**Background**

Crews that keep overhead lines open in winter have to clear ice from the ground wire above the live phases. Sending people up is slow and dangerous. We need a de-icing robot that a drone sets on the wire, that drives along it and knocks the ice off. We sell line tools to grid operators through dealers, who also service them. We have a general metalworking shop and regular suppliers for castings, sheet work, mouldings, printed parts, cut stock, finishing and electronics.

**Goals**

- Clear an 11 mm galvanised ground wire of ice up to 45 mm across, without nicking its strands.
- Find the iced wire when lowered up to 60 mm off to either side.
- Hang upright by itself. Climb and hold on a 30 degree slope. Travel at 0.4 m/s or more.
- Work for 30 minutes on a charge.
- Let an operator on the ground see the wire ahead, drive and stop the robot.
- Let the drone's lowering gear come free without hands, and pick the robot up again, also when the robot has no power.

**Constraints**

- 100 robots a year.
- At most 20 kg under the drone, lowering gear included.
- The robot alone, with its pick-up point, fits 450 x 450 x 750 mm.
- The pick-up point bears five times the robot's weight. The lowering gear bears a snatch of three times.
- Power comes from the crews' 36 V, 3 Ah slide-on tool packs (122 x 75 x 58 mm, 0.75 kg, two rails, two blade contacts). The robot draws 250 W at most.
- IP55, down to -15 °C.
- The wire can carry induced voltage. No current may pass through bearings or electronics.
- Dealers change worn parts on the bench with hand tools.

The designer's answer:

**What the wire asks**

I plan on 15 kg for the robot and 1.8 kg for the lowering gear. On a 30 degree slope the robot pulls back with 15 × 9.81 × sin 30 = 74 N. Its weight presses on the wire with only 127 N. Ice lifts the robot off the bare wire, so the ice tool must work at both heights. The pick-up must bear 750 N, and the lowering gear 450 N.

**Sitting over the wire**

The body is a narrow box, 70 wide, astride the wire. Two grooved wheels run between its side plates in a slot 54 wide. Two skirts carry on from the plates and flare at 15 degrees over 257 of length. Their tips stand 188 apart inside, so a 45 mm sleeve is caught from 71 off centre. Shorter skirts with a wider flare would give the same mouth, but the length is needed outside: each skirt carries a 104 electronics box and a 106 battery cradle one below the other.

The packs sit there for balance too. I estimate the centre of mass 39 below the wire. Two packs moved from the skirts to the roof rise about 400, which lifts the centre by 1.5 × 400 / 15 = 40 and leaves nothing to right the robot.

**Grip on ice**

| Option | Friction needed at 30 degrees, bare wire | Result |
|---|---|---|
| Weight alone in a 90 degree V | 74 / (127 × 1.41) = 0.41 | slides on ice |
| Weight plus a sprung keeper roller under the wire, 152 N | 74 / (279 × 1.41) = 0.19 | chosen |

The keeper swings in from the side once the robot has landed. Its spring, 72.6 N/mm and compressed 6.5 at rest, acts 23 from the pivot. The roller is 76 out, so it starts at 72.6 × 6.5 × 23 / 76 = 143 N. On the bare wire the keeper closes 1 degree into the spring, which makes it 152 N. It gives 13.5 degrees, which passes a 21 mm sleeve.

The roller stands 36 ahead of the front wheel, so on the level that wheel carries about 259 N and the rear one 39 N. Driving the rear wheel alone would waste the grip. The keeper's drum stands beside the front wheel, so the motor goes on the rear axle and a 05B-1 chain drives the front. At peak torque the chain pulls 10 / 0.0205 = 490 N and breaks at 4.4 kN.

**Breaking the ice**

| Option | Why it wins or loses |
|---|---|
| Scraper pushed by the wheels | at friction 0.2 the grip is 79 N; the slope takes 74 |
| Rigid spinning arm, 1 clear of the bare wire | passes 5 above a 45 mm sleeve that the wheels ride on |
| Hammer hinged on a crank | reaches 3 into that sleeve and folds back over bare wire; chosen |

The crank's axis is 116 above the wire's centre. Crank and hammer together reach 49 + 68.5 = 117.5, which is 7 past the top of the bare wire. At 600 rpm the 0.11 kg hammer carries ½ × 0.11 × 5.3² = 1.5 J. Polyurethane covers its tip and sides, so no steel meets the strands. The spindle has its own two bearings, which keep most of the side load of the blows off the gearmotor. A stepped plough ahead of the keeper roller splits what hangs below.

The hammer's tip sweeps 82 beyond each side plate at 7.4 m/s. A hoop of 3 mm sheet, 7.5 outside its path, keeps hands from it at the sides and above. It is open at the wire and before the camera, and two stays hold it to the side plates.

**Torque at each axis**

| Axis | Needs | Has |
|---|---|---|
| Wheels | 74 N × 0.0271 m = 2.0 N m | 0.25 × 25 × 0.8 = 5 N m; brake 5 N m |
| Keeper | 11.5 N m to press, 20 at the spring's end | 0.16 × 100 × 0.75 = 12 N m, peak 25; brake 25 N m |
| Hammer | 1.5 J × 10 blows/s = 15 W, 0.24 N m | 1.2 N m |

The keeper's reducer is rated at 16 N m and 36 at peak. Its hub runs in a second bearing beyond the arm, which takes most of the pressing force off the reducer.

**Hook and stirrup**

A gooseneck hook with a 50 throat and a rising tongue stands on the roof. The drone carries a stirrup whose V piece lifts under the hook's crown. Once slack, it drops and leaves sideways. The hook is 8 x 20 in section, and weakest beside the lower slot in its spine, where two strips 5.5 wide are left. Even if the brace took nothing, 750 N would bend each strip with 272 N × 35 mm = 9.5 N m, or 235 MPa, and the hook's own moment of 43 N m adds 68 MPa. In the stirrup, 225 N bends each 14 x 2 rod over 153: 34.5 N m / 199 mm³ = 173 MPa. Both are 7075, which yields near 500. The ropes carry the load; the plastic legs round them only keep them straight.

**Materials and processes at 100 a year**

Few shapes repeat enough to pay for a mould, so most pieces come from plate, bar or powder. Most pockets have corner radii of about 3 to 6.5 for ordinary cutters.

| Pieces | Material | Process |
|---|---|---|
| Side plates, deck, near skirt, boxes, drum, barrel | 6061 | milled |
| Far skirt | 6061 | laser-cut, edges milled |
| Hook, brace | 7075 | laser-cut |
| Keeper hub, arm, fork, hook bridge | 7075 | milled |
| Wheel cones, keeper roller | 7075 | turned |
| Lids | 5052 | laser-cut |
| Hammer guard | 5052 | laser-cut, bent |
| Axles, shafts, spindle | stainless 303 | turned |
| Crank, hammer | 42CrMo4 | milled |
| Plough | wear steel, 450 HB | milled |
| Treads; hammer pad | natural rubber; TPU | moulded on |
| Gaskets, cable seals | silicone | laser-cut |
| Cradles, seal clamps, antenna cover, stirrup corners | PA12 | printed |

Motors, reducers, brakes, encoders, drivers, radio, camera, chain, bearings and springs are bought.

**Power, cables and earth**

One pack feeds the wheels, the other the hammer, each through its own power board and driver. Either can open the keeper. Cables run from the skirt boxes to the roof box in a closed duct on each side, clear of the wire's slot. The stop button cuts all drives and closes the travel brake.

A bronze brush holds the frame at the wire's potential. Anodising insulates, so 54 screws have toothed washers on bare spots to join plates and boxes.

**Assembly and service**

The frame is built open on the deck with wheels and axles in place, then shut by the far plate. Keeper and hammer drives come as units built on the bench. The guard goes on after the crank and before the hammer. Skirts, boxes and cables follow, then chain and brake. The hammer comes off with one shoulder screw and its nut. For a new tread, brake, chain case, chain, sprocket and axle cap come off, the axle draws out sideways and the wheel drops through the slot.

**Check against the brief**

| Target | Verdict |
|---|---|
| 20 kg under the drone | met by estimate, 16.8 |
| 450 x 450 x 750 | met, 376 x 407 x 675 |
| Caught from 60 off | met, 71 |
| Clears 45 mm ice | fits and is struck from above; blows needed to be tested; the plough rides on the keeper, so it gets under such a sleeve only with the lower pivot named below |
| No nicked strands | to be tested |
| Upright | met by estimate on the bare wire with the keeper shut: centre of mass 39 below it; on a 45 mm sleeve it is only about 18 below the middle and the keeper cannot shut, so the robot leans, to be tested |
| 30 degree slope | torque and brake met; grip to be tested: friction 0.2 leaves only 79 - 74 = 5 N to push the plough, so its push must be measured and the keeper's press raised to suit; after a stop the keeper's brake lets go and only about 66 N of its press is left, which needs friction 74 / (193 × 1.41) = 0.27, so at 0.2 the robot slides: the keeper needs a brake that holds without current, which a hook that uncouples it would allow; missed on thick sleeves, where weight alone needs friction near 0.5 |
| 0.4 m/s | met, 0.51 |
| 30 minutes | about 38 for the travel pack at full motor load (108 Wh / (150 + 22) W); to be tested in frost |
| 250 W | open until the controller caps the drivers' sum at 250 - 22 = 228 W, which the model doesn't show, as all motors at full output together would take 220 / 0.8 + 22 = 297; on the slope the wheels need only 38 W, which takes 47 of their motor's 120, so with hammer and keeper at full output the robot takes (47 + 80 + 20) / 0.8 + 22 = 206; above that the cap may slow the wheels |
| Sight and control from the ground | camera and radio fitted; range to be tested; the operator's own set and screen have yet to be chosen |
| Pick-up 5 times, snatch 3 times | met in hook and rods for a straight pull by the sums above; the slanting pull of a robot that hangs tail down and the stirrup's bonded sockets to be tested |
| Lowering gear comes free and hooks on again | its shape lets it slide out and in under the tongue; to be tested in wind |
| Crews' tool packs | met, two on their own rails |
| 100 a year | met, only treads and hammer pad need moulds |
| Lifting off without power | missed: about 100 N over the weight, perhaps double in frost, makes up to 16.8 + 200 / 9.81 = 37 kg at the drone against 20; the hook's first lift must uncouple the keeper from its reducer, at the cost of a moving hook; coupling and hook have to be worked out, then tested |
| IP55, -15 °C | to be tested |
| No current through bearings | brush and bonds fitted; to be tested, also where ice keeps the brush off the wire; the bare keeper roller touches the wire too, and current can pass its bearings into the arm, which has no bond, so it needs a brush of its own |
| Bench service | met for treads, hammer, brush and bearings; pressed bearings need more than hand tools, so they are sold fitted in their pieces; those in the near side plate have a sliding fit, its creep to be tested |

These weak spots stay open:

- Above about 21 mm of ice the keeper cannot shut fully. On weight alone a thick sleeve would need friction near 0.5 at 30 degrees, so the robot should land where the wire is flatter. The keeper must also press under a 45 mm sleeve, beside which its roller would now hang, so its pivot must go lower; the 260 N of its spring's end would then bring that friction down to 0.5 × 127 / (127 + 260) = 0.16. The room for the lower pivot, and the lean left with it, have to be worked out.
- The pad touches bare wire at every turn. Nothing on the robot senses ice, so the operator must stop the hammer where there is none. It is changed at 1 mm of wear; how fast pad and zinc wear is to be tested.
- On a 30 degree climb over a 21 mm sleeve, and with the lower pivot also over thicker ones, the keeper presses with 260 N and may lift the rear wheel. The chain still drives the front one. A softer spring with more preload, which keeps the press on bare wire, or mass further back, has to be worked out together with that pivot.
- Hands can still reach the hammer from the front, from behind and from below, where its guard is open. A switch that feels the wire must keep the hammer off on the ground, and is missing: its place, its cable and a feeler for anything from bare wire to a 45 mm sleeve have to be worked out. The model that follows has neither this switch nor the lower keeper pivot nor the hook that uncouples the keeper, and isn't released before all three are in and the other open points are settled.
- The hook stands about 41 ahead of the centre of mass, so the robot hangs some 6 degrees tail down. It should move back to where the roof box begins; the room for that has to be found.

design.py (build123d, millimetres) builds the pieces and their assembly, and ends with product, the parts list, where each made piece names the folder of its shop programs. Its other words: bodies: what moves as one, the first standing still; joins: how the copies of a body hold; joints: a tree, each at 0 in the pose drawn; lifts_off: kept on by its weight, or free to be pulled out; loose: taken away before the rest moves; stops: copies that meet at the end of a range; couples: gears, screws, belts and cables; springs: their two ends; cables: drawn only; order: each copy with the way it comes from, and how far; show: about six seconds of the product at work; stands: false if it is held, hung or bolted down; mounted: what a wall, door or bench holds; yearly: how many are made in a year; spec: the ratings, loads, sizes and flows of such a product; drives: what moves each axis; tools: tool points with their payload; unit: two parts of one bought reducer or screw; tolerances: datums, sizes and fits that matter, by piece. Part 1 of 5:

FILE: design.py
"""Ground-wire de-icing robot with its drone stirrup. Places are given from the wire's centre at mid-body; the hammer is at -X."""

import functools
import math
from typing import NamedTuple

from build123d import *


# Wire
WIRE_D, WIRE_ENDS = 11, (-700, 420)  # GJ-70 ground wire, drawn straight and without its strands

# Frame
HALF_L, OUTER, SIDE_T = 150, 35, 8
INNER = OUTER - SIDE_T
TOP_Z, KNEE_Z, DECK_T, BELLY_Z = 96, -38, 3, 85
DECK_Z = TOP_Z + DECK_T
NOTCH_X, NOTCH_Z = -93, -5  # the keeper swings through this notch
END_T, FRONT_LOW_Z = 8, 5
REAR_X, REAR_LOW_Z = 138, -14
SLOT_R, FRONT_SLOT_Z, FRONT_MOUTH, REAR_SLOT_Z, REAR_MOUTH = 13, 34, 22, 10, 26
DECK_SCREW_X = [-137.5 + 25 * k for k in (0, 1, 2, 3, 4, 10, 11)]
SIDE_SCREW_X, SIDE_SCREW_Z, END_SCREW_Z = (-125, -75, -25, 125), 90, (83, 49, 15)
DOWEL_D, DOWEL_L, DOWEL_HOLE, DOWEL_SLOT, FRAME_DOWEL_X = 4, 10, 5.5, 5, (-131, 132)
NEAR_POCKETS, SIDE_POCKET_DEPTH = [(-134, -94, 50, 80), (-70, -48, 8, 46), (-24, 26, 8, 70), (116, 134, -6, 80), (-38, 8, -23, -8)], 5
FAR_POCKETS = [(-134, -58, 58, 80), (-28, 18, -22, 70), (28, 134, 58, 80)]
DECK_POCKETS, DECK_POCKET_HALF = [(-119, -81, 90), (-69, -31, 90), (-19, 50, 93), (56, 119, 93)], 23  # from, to, floor
BRUSH, BRUSH_Z, BRUSH_PITCH = (30, 10, 4), 33, 22
CAMERA_Z, CAMERA_D, CAMERA_FLANGE, BEZEL, BEZEL_PITCH = 68, 20, (24, 2), (34, 28, 3), (27, 21)

# Travel drive
REAR_WHEEL_X, AXLE_Z = 72, 31
CHAIN_LINKS, CHAIN_PITCH, CHAIN_SLACK, SPROCKET_TEETH = 58, 8, 2, 16  # the idler takes up the slack
CHAIN_W, CHAIN_H, CHAIN_GAP, CHAIN_ROLLER_D, TEETH_W, TIP_D = 8.6, 7.1, 3, 5, 2.8, 44.3  # ISO 606 05B-1, which the peak torque pulls with a ninth of its breaking load
WHEELBASE = ((CHAIN_LINKS - SPROCKET_TEETH) * CHAIN_PITCH - CHAIN_SLACK) / 2  # the front wheel stands as far forward as the keeper's roller lets it; the rear one keeps 39 N, and 16 at the spring's end
FRONT_WHEEL_X = REAR_WHEEL_X - WHEELBASE
SPROCKET_R = CHAIN_PITCH / 2 / math.sin(math.pi / SPROCKET_TEETH)
SPROCKET_Y, SPROCKET_HUB_D, SPROCKET_SCREW_Y, FRONT_AXLE_END = (39, 56), 28, 44, 60  # the chain runs outside the far plate, over its duct
CHAIN_Y = SPROCKET_Y[1] - TEETH_W / 2
IDLER_X, IDLER_Z, IDLER_THROW, IDLER_TYRE, STUD_D, STUD_FLATS, STUD_SUNK = -40, 61, 3.5, (36, 10), 22, 19, 5
CASE_Y, CASE_WALL, CASE_ROOM, CASE_SCREWS, CASE_DOWELS = 63, 2, 26, [(-62, 24), (27, 28), (117, 25)], [(-53, 24), (117, 37)]
TREAD_W, HUB_D, HUB_NOSE_D, GROOVE_R, TREAD_GIVE, SIPES, SIPE, END_PLAY = 19, 40, 24, 4, 1, (4, 9.5), (1.5, 2), 0.1  # weight and keeper press the wire 1 into the tread
GRIP_HALF, FLANK_ANGLE = 5.5, 30  # beside the wire the V flattens, so that a sleeve of ice lifts the hammer little more than it is thick
WHEEL_W, CONE_D, CONE_T, CONE_SUNK, CONE_SCREW_R = 2 * INNER - 1.2, 80, 4, 0.5, 16  # the groove runs on from plate to plate
CONE_TEETH, TOOTH_W, TOOTH_R, RIM_LAND = 16, 2.5, (29, 38), (37.5, 39)  # the windows run out in this flat land under the rim
GROOVE_APEX = AXLE_Z - WIRE_D / 2 * math.sqrt(2)  # a 90 degree V
TREAD_APEX = GROOVE_APEX + TREAD_GIVE
ROLLING_R = AXLE_Z - WIRE_D / 2 / math.sqrt(2)
AXLE_D, AXLE_SHOULDER_D, AXLE_SHOULDER_Y, STUB_D, STUB_FLAT, STUB_ENDS = 15, 17.8, 26.5, 12, 4.5, (-43, 91.5)
FAR_BEARING_Y, FAR_PILOT, AXLE_CAP, AXLE_CAP_SCREW_R = 28, (23.95, 1.95), (44, 3), 17
WHEEL_KEY, SPROCKET_KEY = (5, 36, 0, 4.5, 9.8), (4, 16, 50, 3.5, 7.8)  # DIN 6885 A: wide, long, middle, floor in the axle, top in the hub
SHAFT_SEAL = (19, 3)  # lip seals 12 x 19 x 3
BOSS_FLANGE_D, BOSS_FLANGE_T, BOSS_D, BOSS_H = 82, 3, 67, 17
COVER_D, COVER_H, COVER_FLANGE_T, NECK_W, NECK_WAY = 55, 34, 2.5, 28, 20
BOSS_SCREW_R, COVER_SCREW_R, REDUCER_SCREW_R, COVER_DIMPLE = 37, 30.5, 22, (2.8, 1.5)
REDUCER_D, REDUCER_L, REDUCER_PILOT, CARRIER_D = 54, 15, (23.95, 3), 20
STATOR_D, STATOR_L, ROTOR_D, ROTOR_BORE, ROTOR_END = 50, 13, 30, 24, 29
PINION_D, PINION_FLAT = 6, 2.5  # both rotor shafts
BRAKE_Y, BRAKE_D, BRAKE_L, BRAKE_SCREW_R, BRAKE_COVER_D, BRAKE_COVER_H, ENCODER_ROOM_D, ENCODER_D = 66, 72, 25, 32, 80, 35, 54, 20
BRAKE_LEAD_R, NECK_SEAL_R, HOUSING_RING, COVER_GASKET = 18.5, 28, 60, (0.5, 0.4)  # the gasket free and squeezed

# Keeper
KEEPER_Y, KEEPER_Z, KEEPER_SHUT, KEEPER_OPEN = -76, 11, -3.5, 80  # the roller meets a 9 mm wire at -2.1 degrees, at -2.9 with worn treads, and a 22 mm wire at 11
DRUM_X, DRUM_D, DRUM_L, DRUM_WALL, DRUM_NECK, DRUM_SCREW_R = -90, 76, 35, 4, 60, 29
BASE_X, BASE_T, BASE_TOP, BASE_SCREW_X, BASE_SCREW_DZ, FOOT_SCREW_X = (-92, -40), 8, 60, (-85, -56), 43, (-85, -47)
WAVE_D, WAVE_L, OUTPUT_D, SEAL_D = 64, 20, 32, 42
CAP_D, CAP_TAIL_D, CAP_END, SMALL_STATOR, SMALL_BRAKE, CAP_BEARING_Z = 42, 22, 58.5, (38, 25, 35), (26, 38, 47), 47  # diameter, from, to
CAP_ROOM_D, CAP_RING, CAP_RIB, CAP_LEAD_Z, CAP_WAY_R, SENSOR_Z = 36, 44, (25, 14, 61), 54.3, 15.8, (54, 56)  # rib: out to, wide, up to
SENSOR_ROD_D, SENSOR_ROD_Z = 3, (-5.5, 52.5)
ARM_X, ARM_FRONT_X, ARM_HUB_R, ARM_FLANGE_X, ARM_SCREW_R = (-136, -111), -143, 9, (-95, -91), 12.3
ARM_DOWEL_D, ARM_DOWEL_ANGLES, JOURNAL_D, ARM_BUSH = 3, (70, 190), 12, (14, 10, 18, 1)  # bush: across, long, and its flange across, thick
HUB_PILOT, ARM_DOWEL_ZONE = (11.96, 1.5), 0.02  # across, long; the tolerance of position of pilot and dowels
ARM_DOWEL_L, ARM_DOWEL_SHANK, DIAMOND = 8, 2.5, (2.5, 4.7)  # long, the shank across, and the diagonals of the rhombus that the head is ground to
LEVER_X, LEVER_L, LEVER_T, PADDLE_FROM = (ARM_X[1] + ARM_BUSH[3] + END_PLAY, -96), 40, 6.5, 15  # lengths run along the arm's back
SPRING_AT, SPRING_X, SPRING_D, SPRING_BORE, SPRING_SEAT, SPRING_BOLT_L = 23, -106, 20, 10, 2, 30  # 32 long and 72.6 N/mm, fitted 25.5
SEAT_TILT, SEAT_ROOM = 10, 0.3  # the paddle's seat leans outward, so that the spring stands nearly square when it is shortest
BOLT_SLOT, LUG, EAR_T, RELIEF_X = (8.4, 6.8), (7, 2.5, 8), 8, SPRING_X - SPRING_D / 2 - 0.5  # lug: thick, at its edges, width of its top
KEEPER_GIVE, KEEPER_PRESS = 13.5, 1  # over the spring's 13.5 degrees (18 mm) the roller presses with 143 to 260 N; at 1 with 152, and from there a 21 mm sleeve passes
ARM_WAIST, ARM_HEEL, ARM_SHOULDER = (-46, -9), (-28, -67), (-63, -22)
ARM_WINDOWS = [(24, -126.5, 24, 13, 12), (58, -123.5, 24, 16, 6)]  # along the arm, along the wire, long, wide, deep
PILLOW_T, PILLOW_R, PILLOW_FOOT = 9, 14, (17, 6, -3, 39)  # foot: long, thick, from, to
PILLOW_X = ARM_X[0] - ARM_BUSH[3] - END_PLAY - PILLOW_T
PILLOW_SCREW, PILLOW_DOWEL, PILLOW_DOWEL_L, PILLOW_BEARING_X = (-138, 32), (-134, 6), 14, -145
ROLLER_X, ROLLER_D, ROLLER_W, ROLLER_BEVEL, ROLLER_RECESS, ROLLER_PIN_D, ROLLER_PIN_L, ROLLER_PIN_Y = -131, 66, 30, 3, (54, 3), 8, 55, -34
ROLLER_COVER, ROLLER_SCREW_R = (16, 1.5), 23.5  # bore, thick
FORK_X, FORK_Z, FORK_HALF, FORK_GAP, FORK_WALL = (-174, -111), (-68, -22), 22, 16, 8
FORK_SCREWS = [(-119, -44), (-133, -54)]
PLOUGH_TIERS, PLOUGH_TOP = [(-189, -39), (-196, -48), (-203, -58)], -20  # tip, underside
PLOUGH_Y, PLOUGH_ROOT, PLOUGH_TAIL_X, PLOUGH_SEAT_X, PLOUGH_SCREW = (-26, 19), 13, -160, -179, (9.5, -28.5)
PRONG_HALF, PRONG_TIP, PRONG_BEVEL = 28, (-198, -31), 8

# Hammer
HAMMER_Z, BARREL_D, BARREL_X, BARREL_LOW = 116, 42, (-142, -70), 94
NOSE_X, LUG_R, LUG_AT, LUG_T, RIDGE_L, END_CAP_T = -186, 4.2, 17, 10, 22, 4
GEARMOTOR_D, GEARMOTOR_X, GEARMOTOR_L, GEARMOTOR_SCREW_R = 36, -156, 78, 14  # 36 mm planetary face: pilot 22, four M3 on 28
SPINDLE_D, SPINDLE_BEARING_X, SET_SCREW_X = 12, (-180, -163), -169
WAVE_WASHER, WAVE_GAP, WAVE_BITE = (17, 20.8, 0.25), 1, 0.2  # in this gap it presses both bearings against the motor's pilot, wherever that stands
CRANK_X, CRANK_HUB_D, CRANK_HUB_L, CRANK_L, CRANK_W, CRANK_ANGLE = -209, 22, 22, 49, 18, 35
CRANK_CHEEK, CRANK_GAP, CRANK_T, CRANK_ROOT, CRANK_FLAT, CRANK_SCREW_Z = 3.6, 8.4, 17, 23, 9.5, (5, 15)
HAMMER_L, HAMMER_T, HEAD_W, HEAD_T, HEAD_FROM = 68.5, 8, 26, 16, 41  # flown out, it reaches 7 past the top of the bare wire and 2 to 5 into any sleeve that the wheels ride on; it folds back to pass
HEAD_WAIST, PAD_DRAFT = (50, 1.5, 6), 1  # along, deep, radius
PAD_T = (HEAD_W - CRANK_W) / 2
GUARD_R, GUARD_T, GUARD_X, GUARD_LOW = 125, 3, (-211, -191), 10  # the hammer sweeps 117.5
GUARD_STAY_Z, GUARD_BENDS, GUARD_END, GUARD_SCREWS = (54, 78), (-187, -153), -132, [(-139, 60), (-139, 72)]  # the stays pass between the front plate's screws
HAMMER_LEAD_Z, BARREL_RING = 114, 36  # the motor's cable runs at this height
RING_LEAD_L, RING_LEAD_ANGLE, END_SPIGOT_L = 1.2, 20, 5  # ISO 3601-2 lead-in for the rear O-ring

# Hook
BRIDGE_X, BRIDGE_HALF, BRIDGE_Z, PEDESTAL_HALF, EAR_Z, EAR_Y = (-58, -44), 88, (119, 134), 20, 158, (-44, 52)
HOOK_T, HOOK_W, HOOK_SLOT_W, HOOK_FOOT_Z = 8, 20, 9, 138
CROWN, CROWN_R, SPINE_R, SPINE_ANGLE, CHIN_R, TONGUE_R, TONGUE_ANGLE = (-6, 342), 35, 210, 60, 27, 430, 22.5
SPINE_SLOTS, TONGUE_SLOTS, BRACE_ANGLE = [(4, 25), (37, 56)], [(3, 9.5), (13.5, 20)], 31  # degrees along the arcs
HOOK_BOLT_Y, BOLT_Z, BRACE_Y, TETHER_Y = (-53, -78), 148, 63, -6

# Top box
TOP_X, TOP_BOX, TOP_LUG_R, TOP_LUG_H, TOP_INSET = 37, (124, 140, 37), 4.5, 9, 2
WALL, LID_T, GASKET_T, GASKET_GAP, TOP_PAD_D, BOX_PAD_D = 3, 3, 1.5, 1.2, 5.4, 6.6
TOP_FIX_X, TOP_FIX_Y, NECK_HOLE_Y, CAMERA_HOLE, KEEPER_HOLE, BRAKE_HOLE, AERIAL_X = (22, 84), 17, 56, (-11, -12), (5, -9), (37, 53.5), 14
O_RING_D, O_GROOVE, TOP_RING, BOX_RING = 1.5, (2.1, 1.15), (116, 46, 8), (202, 100, 5)  # under the boxes, round their screws
CONTROL_X, CONTROL_BOARD, CONTROL_PITCH, BOARD_T, POST_D, POST_H = 47, (70, 60), (62, 52), 1.6, 8, 5
POST_RUN_OUT = 1.5  # pitches of drilled hole under the posts' threads: the top box's floor stays shut
RADOME_AT, RADOME, RADOME_LUG_X, RADOME_LUG_DZ = (34, 117), (82, 17, 18), (-29, 21), 12.5
STOP_X, SWITCH_X, BUTTON_Z, PANEL_SEAL = 58, 80, 119, (1, 0.8)  # a panel seal free and squeezed
RADIO, RADIO_AT, SMALL_DRIVER, SMALL_DRIVER_AT = (34, 32, 12), (45.5, -47), (36, 26, 10), (-28, 119)

# Skirts; "down" is measured along a skirt from its upper edge
FLARE, SKIRT_L, SKIRT_T, SKIRT_POCKET, SKIRT_RIM = 15, 257, SIDE_T, 3, 6  # as thick as the side plates, so that the wire meets no ledge
WING_DOWN, WING_BEVEL, HEM_HALF, HEM_DEPTH, KNEE_CORNER_R = 145, 13, 58, 9, 0.5
BRACKET_X, BRACKET_L, BRACKET_TOP, BRACKET_DOWN, BRACKET_T, BRACKET_WEB, RIB_W = 91, 118, -11, 30, 8, 4, 3
BRACKET_PITCH, BRACKET_SCREW_Z, BRACKET_SCREW_DOWN = 90, (-17, -30), (8, 21)
DUCT_X, DUCT_W, DUCT_T, DUCT_WAY, DUCT_PITCH, DUCT_SCREW_Z, DUCT_SCREW_DOWN = 5, 32, 12, (16, 10), 23, (78, -29), (11, 27)
BOX_X, BOX_DOWN, BOX, BOX_FLOOR, BOX_INSET, BOX_LID_PITCH = 12, 88, (206, 104, 29), 2, 7, 70
VENT = (18, 20)  # in the box's upper wall: along, high
BOX_FIX_PITCH, POWER_X, POWER_BOARD, POWER_PITCH = (110, 80), -62, (56, 76), (30, 68)
DRIVER, DRIVER_X, DRIVER_PITCH, DRIVER_SOCKETS, DRIVER_SOCKET_Z = (40, 62, 16), 60, 54, {"motor": 15, "supply": 0}, 6.5
CRADLE_DOWN, CRADLE_X, CRADLE_W, CRADLE_H, RAIL_X, RAIL_H = 194, (-60, 86), 106, 14, -4, 24
CRADLE_BOSS_D = 13  # the ways for the lamps' leads pass the bosses with one side open
CRADLE_SCREWS, CRADLE_NOTCH = [(x, side * 32) for x in (-41, 75) for side in (-1, 1)], (8, 24, 7)  # notch: from, to, deep
BATTERY_X, BATTERY_W, BATTERY_H, BATTERY_BROW, BATTERY_SEAM = (-41, 78), 75, 72, (-22, 50), (-8, 38)  # seams: across its back, round its sides
TONGUE_HALF, RAIL_HALF, RAIL_Z, TONGUE_END, LATCH_X, LATCH_H, BLADE_Y, SLIDE_PLAY = 24, 29, 19, 50, -31, 3, 15, 0.3  # the pack's rails
LAMP, LAMP_X, LAMP_DOWN, LAMP_PITCH, LENS, LAMP_LEAD_DOWN = (58, 15, 4), 116, (223, 240), 49, (38, 9, 2), ((232, 235), (221, 240))  # the leads of red and blue, front and rear

# Stirrup
LEG_D, LEG_L, LEG_X, ROD_D, TUBE_WALL, BAR_W = 20, 416, 192, 14, 2, 15
VEE_DEPTH, VEE_T, VEE_SOCKET, VEE_BLEND, ROD_FOOT, PLUG_L = 192, 18, 33, 8.5, (16, 7), 22
VEE_HOLES, VEE_PIN, ROD_END, LEG_START, CORNER_CAP = (2, (9, 16.5), 3.5), (12, 8), 8, 14, 4  # holes: across, places, high; pin: place, long
ROPE_D, ROPE_L, ROPE_HOLE, KNOT_R, EYE_L = 4, 280, 5, 5, 20
BAR_Z, WEIGHT_X, WEIGHT, WEIGHT_PITCH = 406, 153, (48, 80, 9), 35
STIRRUP_X, STIRRUP_Y, STIRRUP_Z, VEE_LEAN, LEG_LEAN = -77, -9.5, 237, 22, 4.5  # its lower edge lies on the hook's spine

# Wiring
POWER_SOCKETS = {"link": (21.5, 19), "driver": (16.5, 0), "battery": (22.5, -12), "lamps": (21.5, -24)}
CONTROL_SOCKETS = {"near": (-13, -24), "far": (-9, 24), "switch": (22, 23), "stop": (12.5, 23), "keeper": (20, -24), "travel": (30, 7), "radio": (5, -24)}
HEAVY, SUPPLY, LINK, MEDIUM, LIGHT, LAMP_LEAD, CORE, COAX, FINE, BEND = 6, 5.5, 5, 4.5, 3.5, 2.5, 2.4, 2, 1.6, 3  # diameters over the sheath; the bends' radius in diameters
LANES = {"link": (-4, LINK), "motor": (3.5, HEAVY)}  # across a duct
LAMP_LANES, BATTERY_LANES = (-8.75, -5.25, -1.75, 1.75), (5.25, 8.75)  # across the doorway to a cradle
DOORWAY, LANE_Z, CLIP_X, CLIP_Y = (22, 8), 6.5, (-75, -25), 8
GROMMETS = {"Motor": (14, HEAVY, 9), "Cap": (10, HEAVY, 6), "Brake": (16, MEDIUM, 3), "Camera": (12, LIGHT, 9), "Antenna": (5, COAX, 3)}  # hole, cable, long; each hole passes the plug that must go through it
SEAL, SEAL_SQUEEZE, SEAL_DOWN, SEAL_GRIP, GROMMET_OVER = (27, 11, 5), 0.8, 1.2, 0.3, 0.4
CLAMP, CLAMP_PITCH, CLAMP_EAR = (44, 16, 6), 37, 3

# Standard parts
PITCH = {2: 0.4, 2.5: 0.45, 3: 0.5, 4: 0.7, 5: 0.8, 6: 1, 12: 1.75}
CLEARANCE = {2.5: 2.9, 3: 3.4, 4: 4.5, 5: 5.5, 6: 6.6, 12: 13.5}
CAP_HEAD = {2.5: 4.5, 3: 5.5, 4: 7, 5: 8.5, 6: 10}
SERRATED = {3: (6, 0.4, 9), 4: (8, 0.5, 11), 5: (10, 0.6, 11)}  # DIN 6798 A: across, thick, teeth
# The bearings are sealed (2RS), with C3 clearance and low-temperature grease. At most one ring of each is pressed, so frost leaves them their play.
BEARINGS = {"6802": (15, 24, 5), "6801": (12, 21, 5), "6800": (10, 19, 5), "6903": (17, 30, 7), "688": (8, 16, 5), "625": (5, 16, 5)}
LEAD_IN, GLUE, PRESS, LIGHT_PRESS, SLIP = 0.4, 0.05, 0.02, 0.01, 0.01  # chamfer; glue line; interference, and play of a bearing, on a diameter
X, Y, Z = Vector(1, 0, 0), Vector(0, 1, 0), Vector(0, 0, 1)
SIDES = (-1, 1)
HERE, FLIP = Location(), Rot(180, 0, 0)


def sin(degrees):
    return math.sin(math.radians(degrees))


def cos(degrees):
    return math.cos(math.radians(degrees))


def tan(degrees):
    return math.tan(math.radians(degrees))


def at(point, way=Z, across=None):
    """A place whose Z points along way and whose X points across."""
    return Location(Plane(point, x_dir=across, z_dir=way))


def grid(wide, high):
    return [(i * wide / 2, j * high / 2) for i in SIDES for j in SIDES]


def ring(radius, angles):
    return [(radius * cos(a), radius * sin(a)) for a in angles]


def on(home, points, z=0):
    return [home * Pos(x, y, z) for x, y in points]


def mirrored(x):
    """The half turn about an upright line at x that takes a near piece to the far side."""
    return Pos(2 * x, 0, 0) * Rot(0, 0, 180)


# Where the pieces stand
LIFT = -KNEE_Z + SKIRT_L * cos(FLARE) + SKIRT_T * sin(FLARE)
UP = Pos(0, 0, LIFT)
NEAR_SKIRT = at((0, -OUTER, KNEE_Z), (0, -cos(FLARE), sin(FLARE)), X)
FAR_SKIRT = mirrored(0) * NEAR_SKIRT
AXLES = [at((x, 0, AXLE_Z), Y, Z) for x in (REAR_WHEEL_X, FRONT_WHEEL_X)]
WHEEL_SIDES = [home * turn for home in AXLES for turn in (HERE, FLIP)]
BOSSES = [at((REAR_WHEEL_X, y, AXLE_Z), Y * side, X * -side) for side, y in zip(SIDES, (-OUTER, BRAKE_Y))]
AXLE_CAPS = [at((x, OUTER, AXLE_Z), Y, -X) for x in (REAR_WHEEL_X, FRONT_WHEEL_X)]
IDLER = at((IDLER_X, 0, IDLER_Z), Y, X)
BRUSH_HOME = at((REAR_X + END_T, 0, BRUSH_Z), X, Y)
KEEPER = at((DRUM_X, KEEPER_Y, KEEPER_Z), X, Y)
ARM_ANGLE = math.degrees(math.atan2(ARM_HEEL[1] - KEEPER_Z, ARM_HEEL[0] - KEEPER_Y) + math.asin(ARM_HUB_R / math.dist(ARM_HEEL, (KEEPER_Y, KEEPER_Z))))
LEVER = at((0, KEEPER_Y, KEEPER_Z), X, (0, cos(ARM_ANGLE), sin(ARM_ANGLE)))  # X along the arm's back, Y toward the wire
SPRING_BOLT = LEVER * at((SPRING_AT, -ARM_HUB_R, SPRING_X), -Y, X)
SPRING = SPRING_BOLT * FLIP * Pos(0, 0, LEVER_T - SPRING_SEAT)
PADDLE_SEAT = Plane(SPRING * Rot(0, SEAT_TILT, 0))
SPRING_L, LUG_FACE = SPRING_BOLT_L - LEVER_T + SPRING_SEAT, SPRING_BOLT_L - ARM_HUB_R
ROLLER = at((ROLLER_X, 0, -AXLE_Z), Y, Z)
ROLLER_SIDES = [ROLLER, ROLLER * FLIP]
ROLLER_COVERS = [home * Pos(0, 0, ROLLER_W / 2 - ROLLER_RECESS[1]) for home in ROLLER_SIDES]
HAMMER_AXIS = at((0, 0, HAMMER_Z), X, Y)
SPINDLE = HAMMER_AXIS * Rot(0, 0, CRANK_ANGLE)
CRANK = SPINDLE * Pos(0, 0, CRANK_X)
FLAIL = CRANK * Pos(CRANK_L, 0, CRANK_CHEEK + CRANK_GAP / 2) * Rot(0, 0, -90 - CRANK_ANGLE)
BRACKETS = [Pos(BRACKET_X, 0, 0), Pos(BRACKET_X, 0, 0) * mirrored(0), Pos(-BRACKET_X, 0, 0) * mirrored(0)]
DUCTS = [Pos(DUCT_X, 0, 0), Pos(DUCT_X, 0, 0) * mirrored(0)]
BOXES = [turn * NEAR_SKIRT * Pos(BOX_X, -BOX_DOWN) for turn in (HERE, mirrored(DUCT_X))]
CRADLES = [NEAR_SKIRT * Pos(0, -CRADLE_DOWN), FAR_SKIRT * Pos(0, -CRADLE_DOWN) * Rot(0, 0, 180)]
RED_LAMPS, BLUE_LAMPS = ([skirt * Pos(side * LAMP_X, -down) for skirt in (NEAR_SKIRT, FAR_SKIRT) for side in SIDES] for down in LAMP_DOWN)
MODULES = [box * Pos(DRIVER_X, 0, BOX_FLOOR) for box in BOXES]
POWER_BOARDS = [box * Pos(POWER_X, 0, BOX_FLOOR + POST_H) for box in BOXES]
VENTS = [box * at((VENT[0], BOX[1] / 2, VENT[1]), Y) for box in BOXES]
TOP = Pos(TOP_X, 0, DECK_Z)
FLOOR_Z = DECK_Z + WALL
CONTROL = Pos(CONTROL_X, 0, FLOOR_Z + POST_H)
KEEPER_DRIVER = at((TOP_X + TOP_BOX[0] / 2 - WALL, *SMALL_DRIVER_AT), -X, Y)
RADOME_HOME = at((RADOME_AT[0], -TOP_BOX[1] / 2, RADOME_AT[1]), -Y, X)
CAMERA = at((-HALF_L, 0, CAMERA_Z), -X, Y)
STOP, SWITCH = (at((x, TOP_BOX[1] / 2, BUTTON_Z), Y, X) for x in (STOP_X, SWITCH_X))
SPINE_CENTRE = (CROWN[0] + CROWN_R - SPINE_R, CROWN[1])
BRACE_TOP = (SPINE_CENTRE[0] + SPINE_R * cos(BRACE_ANGLE), SPINE_CENTRE[1] - SPINE_R * sin(BRACE_ANGLE))
BRACE_L = math.dist(BRACE_TOP, (BRACE_Y, BOLT_Z))
BRACE = at((BRIDGE_X[0] - HOOK_T, BRACE_Y, BOLT_Z), X, (0, BRACE_TOP[0] - BRACE_Y, BRACE_TOP[1] - BOLT_Z))
VEE = Pos(STIRRUP_X, STIRRUP_Y, STIRRUP_Z) * Rot(-VEE_LEAN, 0, 0) * Pos(0, -VEE_T / 2, 0)
LEGS = VEE * Pos(0, 0, VEE_DEPTH) * Rot(VEE_LEAN - LEG_LEAN, 0, 0)
ROD_ANGLE = math.degrees(math.atan2(VEE_DEPTH - ROD_FOOT[1], LEG_X - ROD_FOOT[0]))
ROD_SPAN = math.dist(ROD_FOOT, (LEG_X, VEE_DEPTH))
RODS = [VEE * at((side * ROD_FOOT[0], 0, ROD_FOOT[1]), (side * cos(ROD_ANGLE), 0, sin(ROD_ANGLE)), Y) for side in SIDES]
VEE_PINS = [rod * at((VEE_T / 2, 0, VEE_PIN[0]), X) for rod in RODS]
KNEES = [LEGS * Pos(side * LEG_X, 0, 0) for side in SIDES]
CORNERS = [LEGS * Pos(side * LEG_X, 0, BAR_Z) * Rot(0, 0, 90 + 90 * side) for side in SIDES]
WEIGHTS = [LEGS * at((side * WEIGHT_X, face * BAR_W / 2, BAR_Z), Y * face, X) for side in SIDES for face in SIDES]
TOP_LID_HOLES = [(i * (TOP_BOX[0] / 2 - TOP_INSET), j * (TOP_BOX[1] / 2 - TOP_INSET)) for i in (-1, 0, 1) for j in (-1, 0, 1) if i or j]
BOX_LID_HOLES = [*grid(BOX[0] - 2 * BOX_INSET, BOX[1] - 2 * BOX_INSET), *grid(BOX_LID_PITCH, BOX[1] - 2 * BOX_INSET), *((side * (BOX[0] / 2 - BOX_INSET), 0) for side in SIDES)]
HOOK_BOLTS = [at((BRIDGE_X[0], y, BOLT_Z), -X) for y in HOOK_BOLT_Y]
BRACE_BOLTS = [at((BRIDGE_X[0] - HOOK_T, y, z), -X) for y, z in ((BRACE_Y, BOLT_Z), BRACE_TOP)]
BRIDGE_T = BRIDGE_X[1] - BRIDGE_X[0]
CAMERA_LEAD_Z = BELLY_Z - LIGHT / 2 - 0.8
CLIPS = [Pos(x, CAMERA_HOLE[1], 0) for x in CLIP_X]
# A doorway's place lies on the inner face of its wall, in the middle of the seal, with Z into the box and Y away from the skirt or side plate.
DOORWAYS = [at((DUCT_X - BOX_X, side * (BOX[1] / 2 - WALL), BOX_FLOOR + SEAL[1] / 2), Y * -side, X * side) for side in SIDES]  # in a skirt box: to the cradle, to the duct
BOX_DOORWAYS = [box * door for box in BOXES for door in DOORWAYS]
TOP_DOORWAYS = [turn * at((DUCT_X, -OUTER - BOX_FLOOR - SEAL[1] / 2, FLOOR_Z), Z, -X) for turn in (HERE, mirrored(DUCT_X))]
LANE_DROP = LANE_Z - BOX_FLOOR - SEAL[1] / 2
NECK_SEAL = BOSSES[0] * at((0, NECK_SEAL_R, BOSS_H + STATOR_L / 2), Y, X)
ARM_DOWELS = [KEEPER * Rot(0, 0, angle) * Pos(ARM_SCREW_R, 0, ARM_FLANGE_X[0] - DRUM_X) for angle in ARM_DOWEL_ANGLES]
FRAME_DOWELS = [at((x, side * INNER, SIDE_SCREW_Z), Y * -side) for side in SIDES for x in FRAME_DOWEL_X]  # dowels: on the joint's face, Z out of the side plate
DRUM_DOWELS = [at((sum(BASE_SCREW_X) / 2, -OUTER, KEEPER_Z + side * BASE_SCREW_DZ), -Y) for side in SIDES]
CHAIN_DOWELS = [at((x, OUTER, z), Y) for x, z in CASE_DOWELS]
KEEPER_LEAD_X = DRUM_X + CAP_LEAD_Z
GROMMET_PLACES = {
    "Motor": [at((TOP_X - TOP_BOX[0] / 2, 0, HAMMER_LEAD_Z), -X), Pos(REAR_WHEEL_X, -NECK_HOLE_Y, FLOOR_Z), Pos(*KEEPER_HOLE, FLOOR_Z),
              at((BARREL_X[1] + END_CAP_T, 0, HAMMER_LEAD_Z), X), at((KEEPER_LEAD_X, -OUTER, KEEPER_Z), -Y)],
    "Cap": [KEEPER * at((CAP_RIB[0], 0, CAP_LEAD_Z), X)],
    "Brake": [Pos(*BRAKE_HOLE, FLOOR_Z), BOSSES[1] * Pos(0, BRAKE_LEAD_R, BRAKE_COVER_H)],
    "Camera": [Pos(*CAMERA_HOLE, FLOOR_Z)],
    "Antenna": [RADOME_HOME * Pos(AERIAL_X, 0, 0)],
}


class Screws(NamedTuple):
    """Screws that do one job. grip: what lies between head and thread; places: under the heads, Z out of the work; bonds: each has a captive serrated washer."""

    standard: str
    d: float
    length: float
    grip: float
    places: list
    bonds: bool = False

    @property
    def size(self):
        return f"{self.standard} M{self.d}x{self.length}" + BONDING * self.bonds


def in_side(points, proud=0, sides=SIDES):
    return [at((x, side * (OUTER + proud), z), Y * side) for side in sides for x, z in points]


# The screws go in with threadlocker, which also seals those that pass the wall of a box or a drive. Those that bond go in with conductive jointing paste:
# their threads and the spots under their washers are masked from the anodising, so each joins two pieces metal to metal.
CAP, BUTTON, SUNK, BONDING = "ISO4762", "ISO7380", "ISO10642", " with captive serrated washer DIN 6798 A"
SIDE_POINTS = [*((x, SIDE_SCREW_Z) for x in SIDE_SCREW_X), *((END_T / 2 - HALF_L, z) for z in END_SCREW_Z[:2]), *((REAR_X + END_T / 2, z) for z in END_SCREW_Z)]
STUD_END = CHAIN_Y + BEARINGS["6903"][2] / 2
ROLLER_HOLES = ring(ROLLER_SCREW_R, range(30, 360, 60))
COVER_HOLES = ring(COVER_SCREW_R, [157.5 + 45 * k for k in range(6)])
SCREWS = {
    "deck": Screws(CAP, 3, 10, DECK_T, [Pos(x, side * (OUTER - SIDE_T / 2), DECK_Z) for side in SIDES for x in DECK_SCREW_X]),
    "side": Screws(CAP, 3, 14, SIDE_T, in_side(SIDE_POINTS), bonds=True),
    "brush": Screws(CAP, 3, 10, BRUSH[2], on(BRUSH_HOME, [(side * BRUSH_PITCH / 2, 0) for side in SIDES], BRUSH[2])),
    "cone": Screws(CAP, 4, 10, CONE_T, [p for home in WHEEL_SIDES for p in on(home, ring(CONE_SCREW_R, range(60, 360, 120)), TREAD_W / 2 + CONE_T)]),
    "clip": Screws(CAP, 3, 6, 1.6, [clip * at((0, CLIP_Y, BELLY_Z - 1.6), -Z) for clip in CLIPS]),
    "bezel": Screws(CAP, 2.5, 8, BEZEL[2], on(CAMERA, grid(*BEZEL_PITCH), BEZEL[2])),
    "reducer": Screws(SUNK, 3, 14, SIDE_T, [p * FLIP for p in on(BOSSES[0], ring(REDUCER_SCREW_R, range(45, 360, 90)), -SIDE_T)]),
    "boss": Screws(CAP, 3, 10, BOSS_FLANGE_T, on(BOSSES[0], ring(BOSS_SCREW_R, range(135, 420, 45)), BOSS_FLANGE_T)),
    "cover": Screws(CAP, 2.5, 8, COVER_FLANGE_T + COVER_GASKET[1], on(BOSSES[0], COVER_HOLES, BOSS_H + COVER_FLANGE_T)),
    "brake": Screws(CAP, 4, 40, BRAKE_COVER_H, on(BOSSES[1], ring(BRAKE_SCREW_R, range(30, 360, 120)), BRAKE_COVER_H)),
    "axle cap": Screws(CAP, 3, 10, AXLE_CAP[1], [p for home in AXLE_CAPS for p in on(home, ring(AXLE_CAP_SCREW_R, range(30, 360, 120)), AXLE_CAP[1])]),
    "chain case": Screws(CAP, 3, 35, CASE_Y - OUTER, in_side(CASE_SCREWS, CASE_Y - OUTER, [1])),
    "idler": Screws(CAP, 4, 25, STUD_END - STUD_SUNK - OUTER, [IDLER * Pos(IDLER_THROW, 0, STUD_END - STUD_SUNK)]),
    "drum face": Screws(CAP, 3, 10, DRUM_WALL, [p * FLIP for p in on(KEEPER, ring(DRUM_SCREW_R, range(30, 360, 60)))]),
    "drum cap": Screws(CAP, 3, 16, DRUM_L - DRUM_WALL - WAVE_L, on(KEEPER, ring(DRUM_SCREW_R, range(45, 360, 90)), DRUM_L)),
    "drum base": Screws(CAP, 5, 16, BASE_T, in_side([(x, KEEPER_Z + side * BASE_SCREW_DZ) for x in BASE_SCREW_X for side in SIDES], BASE_T, [-1])),
    "drum foot": Screws(CAP, 5, 14, BASE_T, on(NEAR_SKIRT, [(x, -down) for x in FOOT_SCREW_X for down in BRACKET_SCREW_DOWN], BASE_T)),
    "pillow": Screws(CAP, 5, 14, PILLOW_FOOT[1], in_side([PILLOW_SCREW], PILLOW_FOOT[1], [-1])),
    "arm": Screws(CAP, 3, 10, ARM_FLANGE_X[1] - ARM_FLANGE_X[0], [p * FLIP for p in on(KEEPER, ring(ARM_SCREW_R, range(40, 221, 60)), ARM_FLANGE_X[0] - DRUM_X)]),
    "fork": Screws(SUNK, 4, 14, FORK_HALF - FORK_GAP, [at((x, -FORK_GAP, z), Y) for x, z in FORK_SCREWS]),
    "roller cover": Screws(BUTTON, 2.5, 6, ROLLER_COVER[1], [p for home in ROLLER_COVERS for p in on(home, ROLLER_HOLES, ROLLER_COVER[1])]),
    "roller pin": Screws(CAP, 4, 10, 2, [at((ROLLER_X - ROLLER_PIN_D / 2 - 10, -FORK_HALF - 6, -AXLE_Z), -X)]),
    "plough": Screws(CAP, 4, 12, FORK_X[0] - PLOUGH_SEAT_X, [at((PLOUGH_SEAT_X, side * PLOUGH_SCREW[0], PLOUGH_SCREW[1]), -X) for side in SIDES]),
    "gearmotor": Screws(CAP, 3, 35, GEARMOTOR_X - NOSE_X, [p * FLIP for p in on(HAMMER_AXIS, ring(GEARMOTOR_SCREW_R, range(45, 360, 90)), NOSE_X)]),
    "nose": Screws(CAP, 3, 16, LUG_T, [p * FLIP for p in on(HAMMER_AXIS, grid(2 * LUG_AT, 2 * LUG_AT), BARREL_X[0] - LUG_T)]),
    "end cap": Screws(CAP, 3, 10, END_CAP_T, on(HAMMER_AXIS, [(side * LUG_AT, -LUG_AT) for side in SIDES], BARREL_X[1] + END_CAP_T)),
    "barrel": Screws(CAP, 4, 10, BARREL_LOW - DECK_POCKETS[0][2], [at((x, side * LUG_AT, DECK_POCKETS[0][2]), -Z) for x in (-112, -88) for side in SIDES]),
    "crank": Screws(CAP, 3, 14, CRANK_FLAT - SPINDLE_D / 2, [CRANK * at((0, CRANK_FLAT, z), Y) for z in CRANK_SCREW_Z]),
    "guard": Screws(CAP, 4, 10, GUARD_T, in_side(GUARD_SCREWS, GUARD_T)),
    "bridge": Screws(CAP, 6, 20, DECK_Z - DECK_POCKETS[1][2], [at((sum(BRIDGE_X) / 2, side * 13, DECK_POCKETS[1][2]), -Z) for side in SIDES]),
    "hook": Screws(CAP, 6, 25, BRIDGE_T, HOOK_BOLTS),
    "brace": Screws(CAP, 6, 25, 2 * HOOK_T, BRACE_BOLTS),
    "top box": Screws(BUTTON, 4, 10, WALL, [Pos(x, side * TOP_FIX_Y, FLOOR_Z) for x in TOP_FIX_X for side in SIDES], bonds=True),
    "seal cup": Screws(CAP, 3, 6, CLAMP_EAR, [p for door in TOP_DOORWAYS for p in on(door, [(side * CLAMP_PITCH / 2, 0) for side in SIDES], CLAMP_EAR)]),
    "top lid": Screws(CAP, 3, 10, LID_T, on(TOP, TOP_LID_HOLES, TOP_BOX[2] + GASKET_GAP + LID_T)),
    "radome": Screws(CAP, 2.5, 6, 3, on(RADOME_HOME, [(x, side * RADOME_LUG_DZ) for x in RADOME_LUG_X for side in SIDES], 3)),
    "control board": Screws(CAP, 3, 6, BOARD_T, on(CONTROL, grid(*CONTROL_PITCH), BOARD_T)),
    "bracket": Screws(CAP, 5, 12, BRACKET_WEB, [home * p for home in BRACKETS for p in in_side([(side * BRACKET_PITCH / 2, z) for side in SIDES for z in BRACKET_SCREW_Z], BRACKET_WEB, [-1])], bonds=True),
    "skirt": Screws(CAP, 5, 10, BRACKET_WEB, [p for home in BRACKETS for p in on(home * NEAR_SKIRT, [(side * BRACKET_PITCH / 2, -down) for side in SIDES for down in BRACKET_SCREW_DOWN], BRACKET_WEB)], bonds=True),
    "duct": Screws(CAP, 3, 18, DUCT_T, [home * p for home in DUCTS for p in in_side([(side * DUCT_PITCH / 2, z) for side in SIDES for z in DUCT_SCREW_Z], DUCT_T, [-1])]),
    "duct foot": Screws(CAP, 3, 18, DUCT_T, [p for home in DUCTS for p in on(home * NEAR_SKIRT, [(side * DUCT_PITCH / 2, -down) for side in SIDES for down in DUCT_SCREW_DOWN], DUCT_T)]),
    "box": Screws(BUTTON, 4, 10, BOX_FLOOR, [p for home in BOXES for p in on(home, grid(*BOX_FIX_PITCH), BOX_FLOOR)], bonds=True),
    "seal saddle": Screws(CAP, 3, 10, CLAMP_EAR + BOX_FLOOR, [door * at((side * CLAMP_PITCH / 2, CLAMP_EAR - SEAL[1] / 2, SEAL[2]), Y) for door in BOX_DOORWAYS for side in SIDES]),
    "box lid": Screws(BUTTON, 4, 10, LID_T, [p for home in BOXES for p in on(home, BOX_LID_HOLES, BOX[2] + GASKET_GAP + LID_T)]),
    "module": Screws(CAP, 3, 10, 2 + BOX_FLOOR, [p for home in MODULES for p in on(home, [(0, side * DRIVER_PITCH / 2) for side in SIDES], 2)]),
    "power board": Screws(CAP, 3, 6, BOARD_T, [p for home in POWER_BOARDS for p in on(home, grid(*POWER_PITCH), BOARD_T)]),
    "cradle": Screws(CAP, 4, 16, CRADLE_H - 4, [p for home in CRADLES for p in on(home, CRADLE_SCREWS, CRADLE_H - 4)]),
    "lamp": Screws(CAP, 2.5, 8, 2, [p for home in RED_LAMPS + BLUE_LAMPS for p in on(home, [(side * LAMP_PITCH / 2, 0) for side in SIDES], 2)]),
}


# Sketch and hole features


def outline(*corners):
    """A face through corners (u, v) or (u, v, r): r rounds the corner, a negative r chamfers it."""
    face = Face(Wire.make_polygon([c[:2] for c in corners]))
    face = face if face.normal_at().Z > 0 else Face(Wire.make_polygon([c[:2] for c in corners[::-1]]))
    for u, v, *size in corners:
        if size and size[0]:
            corner = [face.vertices().sort_by_distance((u, v, 0))[0]]
            face = face.fillet_2d(size[0], corner) if size[0] > 0 else face.chamfer_2d(-size[0], -size[0], corner)
    return face


def span(u0, u1, v0, v1, r=0):
    return outline((u0, v0, r), (u1, v0, r), (u1, v1, r), (u0, v1, r))


def kinks(sketch, hollow=True):
    """The sharp inside corners of the sketch being built, or its sharp outside ones."""
    found = []
    for face in sketch.faces():
        for vertex in face.vertices():
            p = Vector(vertex)
            ways = [e.tangent_at(t) * (1 - 2 * t) for e in face.edges() for t in (0, 1) if (e.position_at(t) - p).length < 1e-5]
            if (between := ways[0] + ways[1]).length > 0.02 and face.is_inside(p + between.normalized() * 0.05) != hollow:
                found.append(vertex)
    return found


def lathed(*corners):
    """A solid turned about Z from corners (radius, z)."""
    return Solid.revolve(Plane.XZ * outline(*corners), 360, Axis.Z)


def cut(tool, places, home=HERE):
    """Takes the tool out of the piece being built, which stands at home, at each of the places."""
    add([home.inverse() * place * tool for place in places], mode=Mode.SUBTRACT)


def bore(place, *steps, lead_in=LEAD_IN, home=HERE):
    """A stepped bore (diameter, depth), ... into the face at place, with a lead-in."""
    corners, top = [(0, 0), (steps[0][0] / 2 + lead_in, 0)], lead_in
    for d, depth in steps:
        corners, top = corners + [(d / 2, -top), (d / 2, -depth)], depth
    cut(lathed(*dict.fromkeys(corners), (0, -top)), [place], home)


def clearance(job, home=HERE, counterbore=0, further=0):
    """Clearance holes for the screws of a job."""
    s = SCREWS[job]
    r, head = CLEARANCE[s.d] / 2, 1.12 * s.d + 0.05 if s.standard == SUNK else CAP_HEAD[s.d] / 2 + 0.5
    mouth = [(0, 0), (head, 0), (r, r - head)] if s.standard == SUNK else [(0, counterbore), (head, counterbore), (head, 0), (r, 0)] if counterbore else [(0, 0), (r, 0)]
    cut(lathed(*mouth, (r, -s.grip - further), (0, -s.grip - further)), s.places, home)


def thread_depth(s):
    return math.ceil(2 * (s.length - s.grip + 1.5 * PITCH[s.d])) / 2


def tap_hole(d, depth, top=0, run_out=2):
    """A blind tapped hole, with the tap drill's run-out, in pitches, and its point."""
    core, end = (d - PITCH[d]) / 2, depth + run_out * PITCH[d]
    return lathed((0, top), (d / 2, top), (d / 2, top - depth), (core, top - depth), (core, top - end), (0, top - end - core / tan(59)))


def tapped(job, home=HERE, through=0, run_out=2):
    """Tapped holes for the screws of a job: blind, or through a wall of that thickness."""
    s = SCREWS[job]
    cut(lathed((0, -s.grip), (s.d / 2, -s.grip), (s.d / 2, -s.grip - through), (0, -s.grip - through)) if through else tap_hole(s.d, thread_depth(s), -s.grip, run_out), s.places, home)


def dowel_holes(places, home=HERE, pressed=False, drilled=False):
    """Blind reamed holes: those that the dowels are pressed into, or those that slide over them."""
    r = (DOWEL_D - PRESS if pressed else DOWEL_D + PRESS) / 2
    point = r / tan(59) * drilled
    cut(lathed((0, 0), (r, 0), (r, -DOWEL_HOLE), (0, -DOWEL_HOLE - point)), places if pressed else [p * FLIP for p in places], home)


def grommet_holes(kind, numbers, depth, home=HERE):
    """Holes for those grommets of a kind."""
    for k in numbers:
        bore(GROMMET_PLACES[kind][k - 1], (GROMMETS[kind][0], depth), lead_in=0, home=home)


def ring_groove(inside, z):
    """For an O-ring of that bore, in the face at that height that looks toward -Z"""
    wide, deep = O_GROOVE
    r = (inside + O_RING_D - wide) / 2
    add(lathed((r, z), (r + wide, z), (r + wide, z + deep), (r, z + deep)), mode=Mode.SUBTRACT)


def threads(job, home):
    """The tapped holes of a bought unit that stands at home, as product lists them."""
    s = SCREWS[job]
    ends = [[(home.inverse() * p * Pos(0, 0, -s.grip - depth)).position for depth in (0, thread_depth(s))] for p in s.places]
    return [{"male": False, "d": s.d, "pitch": PITCH[s.d], "from": list(a), "to": list(b)} for a, b in ends]


def d_shape(d, flat, sides=(1,)):
    """A round with a flat toward +X, or with two."""
    with BuildSketch() as shape:
        Circle(d / 2)
        add([span(side * flat, side * d, -d, d) for side in sides], mode=Mode.SUBTRACT)
    return shape.sketch


def flat_on(flat, z0, z1, sides=(1,)):
    """Mills a flat toward +X, or two, on the shaft being built."""
    for side in sides:
        extrude(Plane.XY.offset(z0) * span(side * flat, side * (flat + 10), -10, 10), z1 - z0, mode=Mode.SUBTRACT)


def knee_band(top, down, t0, t1):
    """The section of a strip that lies t0 to t1 off the near side plate and its skirt."""
    line = lambda t: [(-OUTER - t, top), (-OUTER - t, KNEE_Z + t * tan(FLARE / 2)), (-OUTER - down * sin(FLARE) - t * cos(FLARE), KNEE_Z - down * cos(FLARE) + t * sin(FLARE))]
    return outline(*line(t0), *line(t1)[::-1])


def flank(z):
    """A wheel's radius that far from its middle."""
    return TREAD_APEX + GRIP_HALF + (z - GRIP_HALF) * tan(FLANK_ANGLE)

def groove(sunk=0):
    """A tread's groove, or the floor of its sipes, as corners (radius, z)."""
    side = lambda s: [(flank(TREAD_W / 2) - sunk, s * TREAD_W / 2), (flank(GRIP_HALF) - sunk, s * GRIP_HALF, GROOVE_R)]
    return [*side(-1), (TREAD_APEX - sunk, 0, GROOVE_R), *side(1)[::-1]]


# Frame


def side_plate(side):
    bearing_d, bearing_w = BEARINGS["6802"][1:]
    front = [(NOTCH_X, KNEE_Z), (NOTCH_X, NOTCH_Z, 7), (-HALF_L, NOTCH_Z, 2)] if side < 0 else [(-HALF_L, KNEE_Z)]
    with BuildPart() as plate:
        with BuildSketch(Plane.XZ.offset(-side * INNER)):
            add(outline((-HALF_L, TOP_Z), (HALF_L, TOP_Z), (HALF_L, KNEE_Z), *front))
        extrude(amount=-side * SIDE_T)
        with BuildSketch(Plane.XZ.offset(-side * INNER)):
            add([span(*pocket, 6.5) for pocket in (NEAR_POCKETS if side < 0 else FAR_POCKETS)])
        extrude(amount=-side * SIDE_POCKET_DEPTH, mode=Mode.SUBTRACT)
        clearance("side")
        tapped("deck")
        for job in ("boss", "axle cap", "chain case", "idler", "bracket", "duct", "drum base", "pillow", "guard"):
            tapped(job, through=SIDE_T)
        dowel_holes(FRAME_DOWELS + DRUM_DOWELS + CHAIN_DOWELS, pressed=True)
        if side < 0:  # the near bearings slide in, and the wheel hubs keep them there; the rear seat also takes the reducer's pilot
            bore(at((FRONT_WHEEL_X, -INNER, AXLE_Z), Y), (bearing_d + SLIP, bearing_w), (20, bearing_w + 1))
            bore(at((REAR_WHEEL_X, -INNER, AXLE_Z), Y), (bearing_d + SLIP, SIDE_T))
            bore(BOSSES[0], (bearing_d + SLIP, 1))
            bore(in_side([PILLOW_DOWEL], sides=[-1])[0], (DOWEL_D - PRESS, SIDE_T))
            grommet_holes("Motor", [5], SIDE_T)
            clearance("reducer")
        else:  # the far bearings slide out with their axles
            for seat in AXLE_CAPS:
                bore(seat, (bearing_d + SLIP, SIDE_T))
                bore(seat * Pos(0, 0, -SIDE_T) * FLIP, (bearing_d + SLIP, 1))
    return plate.part


def make_near_side_plate():
    return side_plate(-1)


def make_far_side_plate():
    return side_plate(1)


def make_deck():
    with BuildPart() as deck:
        with BuildSketch(Plane.XY.offset(TOP_Z)):
            Rectangle(2 * HALF_L, 2 * OUTER)
        extrude(amount=DECK_T)
        with BuildSketch(Plane.XY.offset(BELLY_Z)):
            add(span(END_T - HALF_L, REAR_X, -INNER, INNER))
        extrude(amount=TOP_Z - BELLY_Z)
        with BuildSketch(Plane.XY.offset(BARREL_LOW)):  # the barrel's bed
            add(span(-HALF_L - 10, BARREL_X[1] + 9, -BARREL_D / 2 - 0.4, BARREL_D / 2 + 0.4, 3.5))
        extrude(amount=DECK_Z - BARREL_LOW, mode=Mode.SUBTRACT)
        for x0, x1, floor in DECK_POCKETS:
            with BuildSketch(Plane.XY.offset(BELLY_Z)):
                add(span(x0, x1, -DECK_POCKET_HALF, DECK_POCKET_HALF, 6.5))
            extrude(amount=floor - BELLY_Z, mode=Mode.SUBTRACT)
        grommet_holes("Camera", [1], FLOOR_Z - BELLY_Z)
        grommet_holes("Motor", [3], FLOOR_Z - BELLY_Z)
        dowel_holes(FRAME_DOWELS[::2], drilled=True)
        with BuildSketch(*(Plane(place.position, x_dir=X, z_dir=Plane(place).z_dir) for place in FRAME_DOWELS[1::2])):  # the rear dowels stand in slots, and set only the height
            SlotOverall(DOWEL_SLOT, DOWEL_D + PRESS)
        extrude(amount=DOWEL_HOLE, mode=Mode.SUBTRACT)
        for job in ("deck", "barrel", "bridge"):
            clearance(job)
        tapped("side")
        tapped("clip")
        tapped("top box", through=DECK_Z - DECK_POCKETS[2][2])
    return deck.part


def wire_slot(low, centre, mouth):
    """The slot of an end plate: a round top, and flanks that open to the mouth."""
    lean = math.degrees(math.atan2(mouth, centre - low) - math.asin(SLOT_R / math.hypot(mouth, centre - low)))
    return outline((-mouth, low), (mouth, low), (0, centre + SLOT_R / sin(lean), SLOT_R))


def make_front_plate():
    with BuildPart() as plate:
        with BuildSketch(Plane.YZ.offset(-HALF_L)):
            add(span(-INNER, INNER, FRONT_LOW_Z, BARREL_LOW))
            add(wire_slot(FRONT_LOW_Z, FRONT_SLOT_Z, FRONT_MOUTH), mode=Mode.SUBTRACT)
        extrude(amount=END_T)
        bore(CAMERA, (CAMERA_FLANGE[0] + 0.4, CAMERA_FLANGE[1]), (CAMERA_D + 0.2, END_T))
        tapped("bezel", through=END_T)
        tapped("side")
    return plate.part


def make_rear_plate():
    with BuildPart() as plate:
        with BuildSketch(Plane.YZ.offset(REAR_X)):
            add(span(-INNER, INNER, REAR_LOW_Z, TOP_Z))
            add(wire_slot(REAR_LOW_Z, REAR_SLOT_Z, REAR_MOUTH), mode=Mode.SUBTRACT)
        extrude(amount=END_T)
        with BuildSketch(Plane.YZ.offset(REAR_X)):
            add(span(-15, 15, BRUSH_Z + 8, BELLY_Z, 6.5))
        extrude(amount=SIDE_POCKET_DEPTH, mode=Mode.SUBTRACT)
        tapped("brush", through=END_T)  # the brush's seat is left bare
        tapped("side")
    return plate.part


def make_camera_bezel():
    with BuildPart() as bezel:
        with BuildSketch():
            RectangleRounded(*BEZEL[:2], 2)
        extrude(amount=BEZEL[2])
        bore(Pos(0, 0, BEZEL[2]), (CAMERA_D - 1, BEZEL[2]), lead_in=1)
        clearance("bezel", CAMERA)
    return bezel.part


# Travel drive


def key_outline(key):
    wide, long, middle, floor, _ = key
    with BuildSketch(Plane.YZ.offset(floor)) as shape:
        with Locations((0, middle)):
            SlotOverall(long, wide, rotation=90)
    return shape.sketch


def axle(far_end, stubs):
    """Along Z, with the keyways toward +X. For a new tread it is drawn out to the far side, like a motorcycle's, and the wheel drops out of the slot."""
    width = BEARINGS["6802"][2]
    shank, seat, stub, near, far = AXLE_D / 2 - SLIP, (AXLE_D + LIGHT_PRESS) / 2, STUB_D / 2 - 0.01, -INNER - width, FAR_BEARING_Y + width
    tip = [(0, STUB_ENDS[0]), (stub, STUB_ENDS[0], -0.5), (stub, near)] if stubs else [(0, near)]
    with BuildPart() as shaft:
        add(lathed(*tip, (shank, near, -1), (shank, AXLE_SHOULDER_Y), (AXLE_SHOULDER_D / 2, AXLE_SHOULDER_Y), (AXLE_SHOULDER_D / 2, FAR_BEARING_Y), (seat, FAR_BEARING_Y), (seat, far),
                   (seat - 0.1, far + 0.5), (seat - 0.1, SPROCKET_Y[0], -0.3), (stub, SPROCKET_Y[0]), (stub, far_end, -0.5), (0, far_end)))
        for key in (WHEEL_KEY, SPROCKET_KEY):
            extrude(key_outline(key), key[0], mode=Mode.SUBTRACT)
        if stubs:
            flat_on(STUB_FLAT, STUB_ENDS[0], -OUTER - 0.5, SIDES)
            flat_on(STUB_FLAT, BRAKE_Y - 1, far_end, SIDES)
    return shaft.part


def make_rear_axle():
    return axle(STUB_ENDS[1], stubs=True)


def make_front_axle():
    return axle(FRONT_AXLE_END, stubs=False)


def keyed_bore(key):
    with BuildSketch() as way:
        add(span(0, key[4], -key[0] / 2 - 0.01, key[0] / 2 + 0.01))
    extrude(way.sketch, amount=SPROCKET_Y[1], both=True, mode=Mode.SUBTRACT)


def make_wheel_hub():  # it lies between the near bearing's inner ring and the axle's shoulder
    r, nose, half, end = AXLE_D / 2 + 0.01, HUB_NOSE_D / 2 - 0.02, TREAD_W / 2, END_PLAY - INNER
    with BuildPart() as hub:
        add(lathed((r, end, -0.3), (AXLE_SHOULDER_D / 2, end), (AXLE_SHOULDER_D / 2, end + 0.5), (nose, end + 0.5, -0.5), (nose, -half), (HUB_D / 2, -half), (HUB_D / 2, half), (nose, half),
                   (nose, AXLE_SHOULDER_Y, -0.5), (r, AXLE_SHOULDER_Y, -1)))
        keyed_bore(WHEEL_KEY)
        cut(Solid.make_cylinder(SCREWS["cone"].d / 2, TREAD_W), on(HERE, ring(CONE_SCREW_R, range(60, 360, 120)), -half))  # M4, for both cones
    return hub.part


def make_wheel_tread():  # 90 Shore A winter compound with grit, and sipes that bite a skin of ice; changed at 0.7 mm of wear
    half, (count, pitch), (wide, deep) = TREAD_W / 2, SIPES, SIPE
    rim = flank(half)
    with BuildPart() as sipes:  # those of each quarter lie parallel, the way its part of the mould draws
        with BuildSketch():
            with PolarLocations(rim - 5, 4), GridLocations(0, pitch, 1, count):
                Rectangle(20, wide)
        extrude(amount=half, both=True)
        add(lathed((rim + 2, -half), *groove(deep), (rim + 2, half)), mode=Mode.INTERSECT)
    with BuildPart() as tread:
        add(lathed((HUB_D / 2, -half), *groove(), (HUB_D / 2, half)))
        add(sipes.part, mode=Mode.SUBTRACT)
    return tread.part
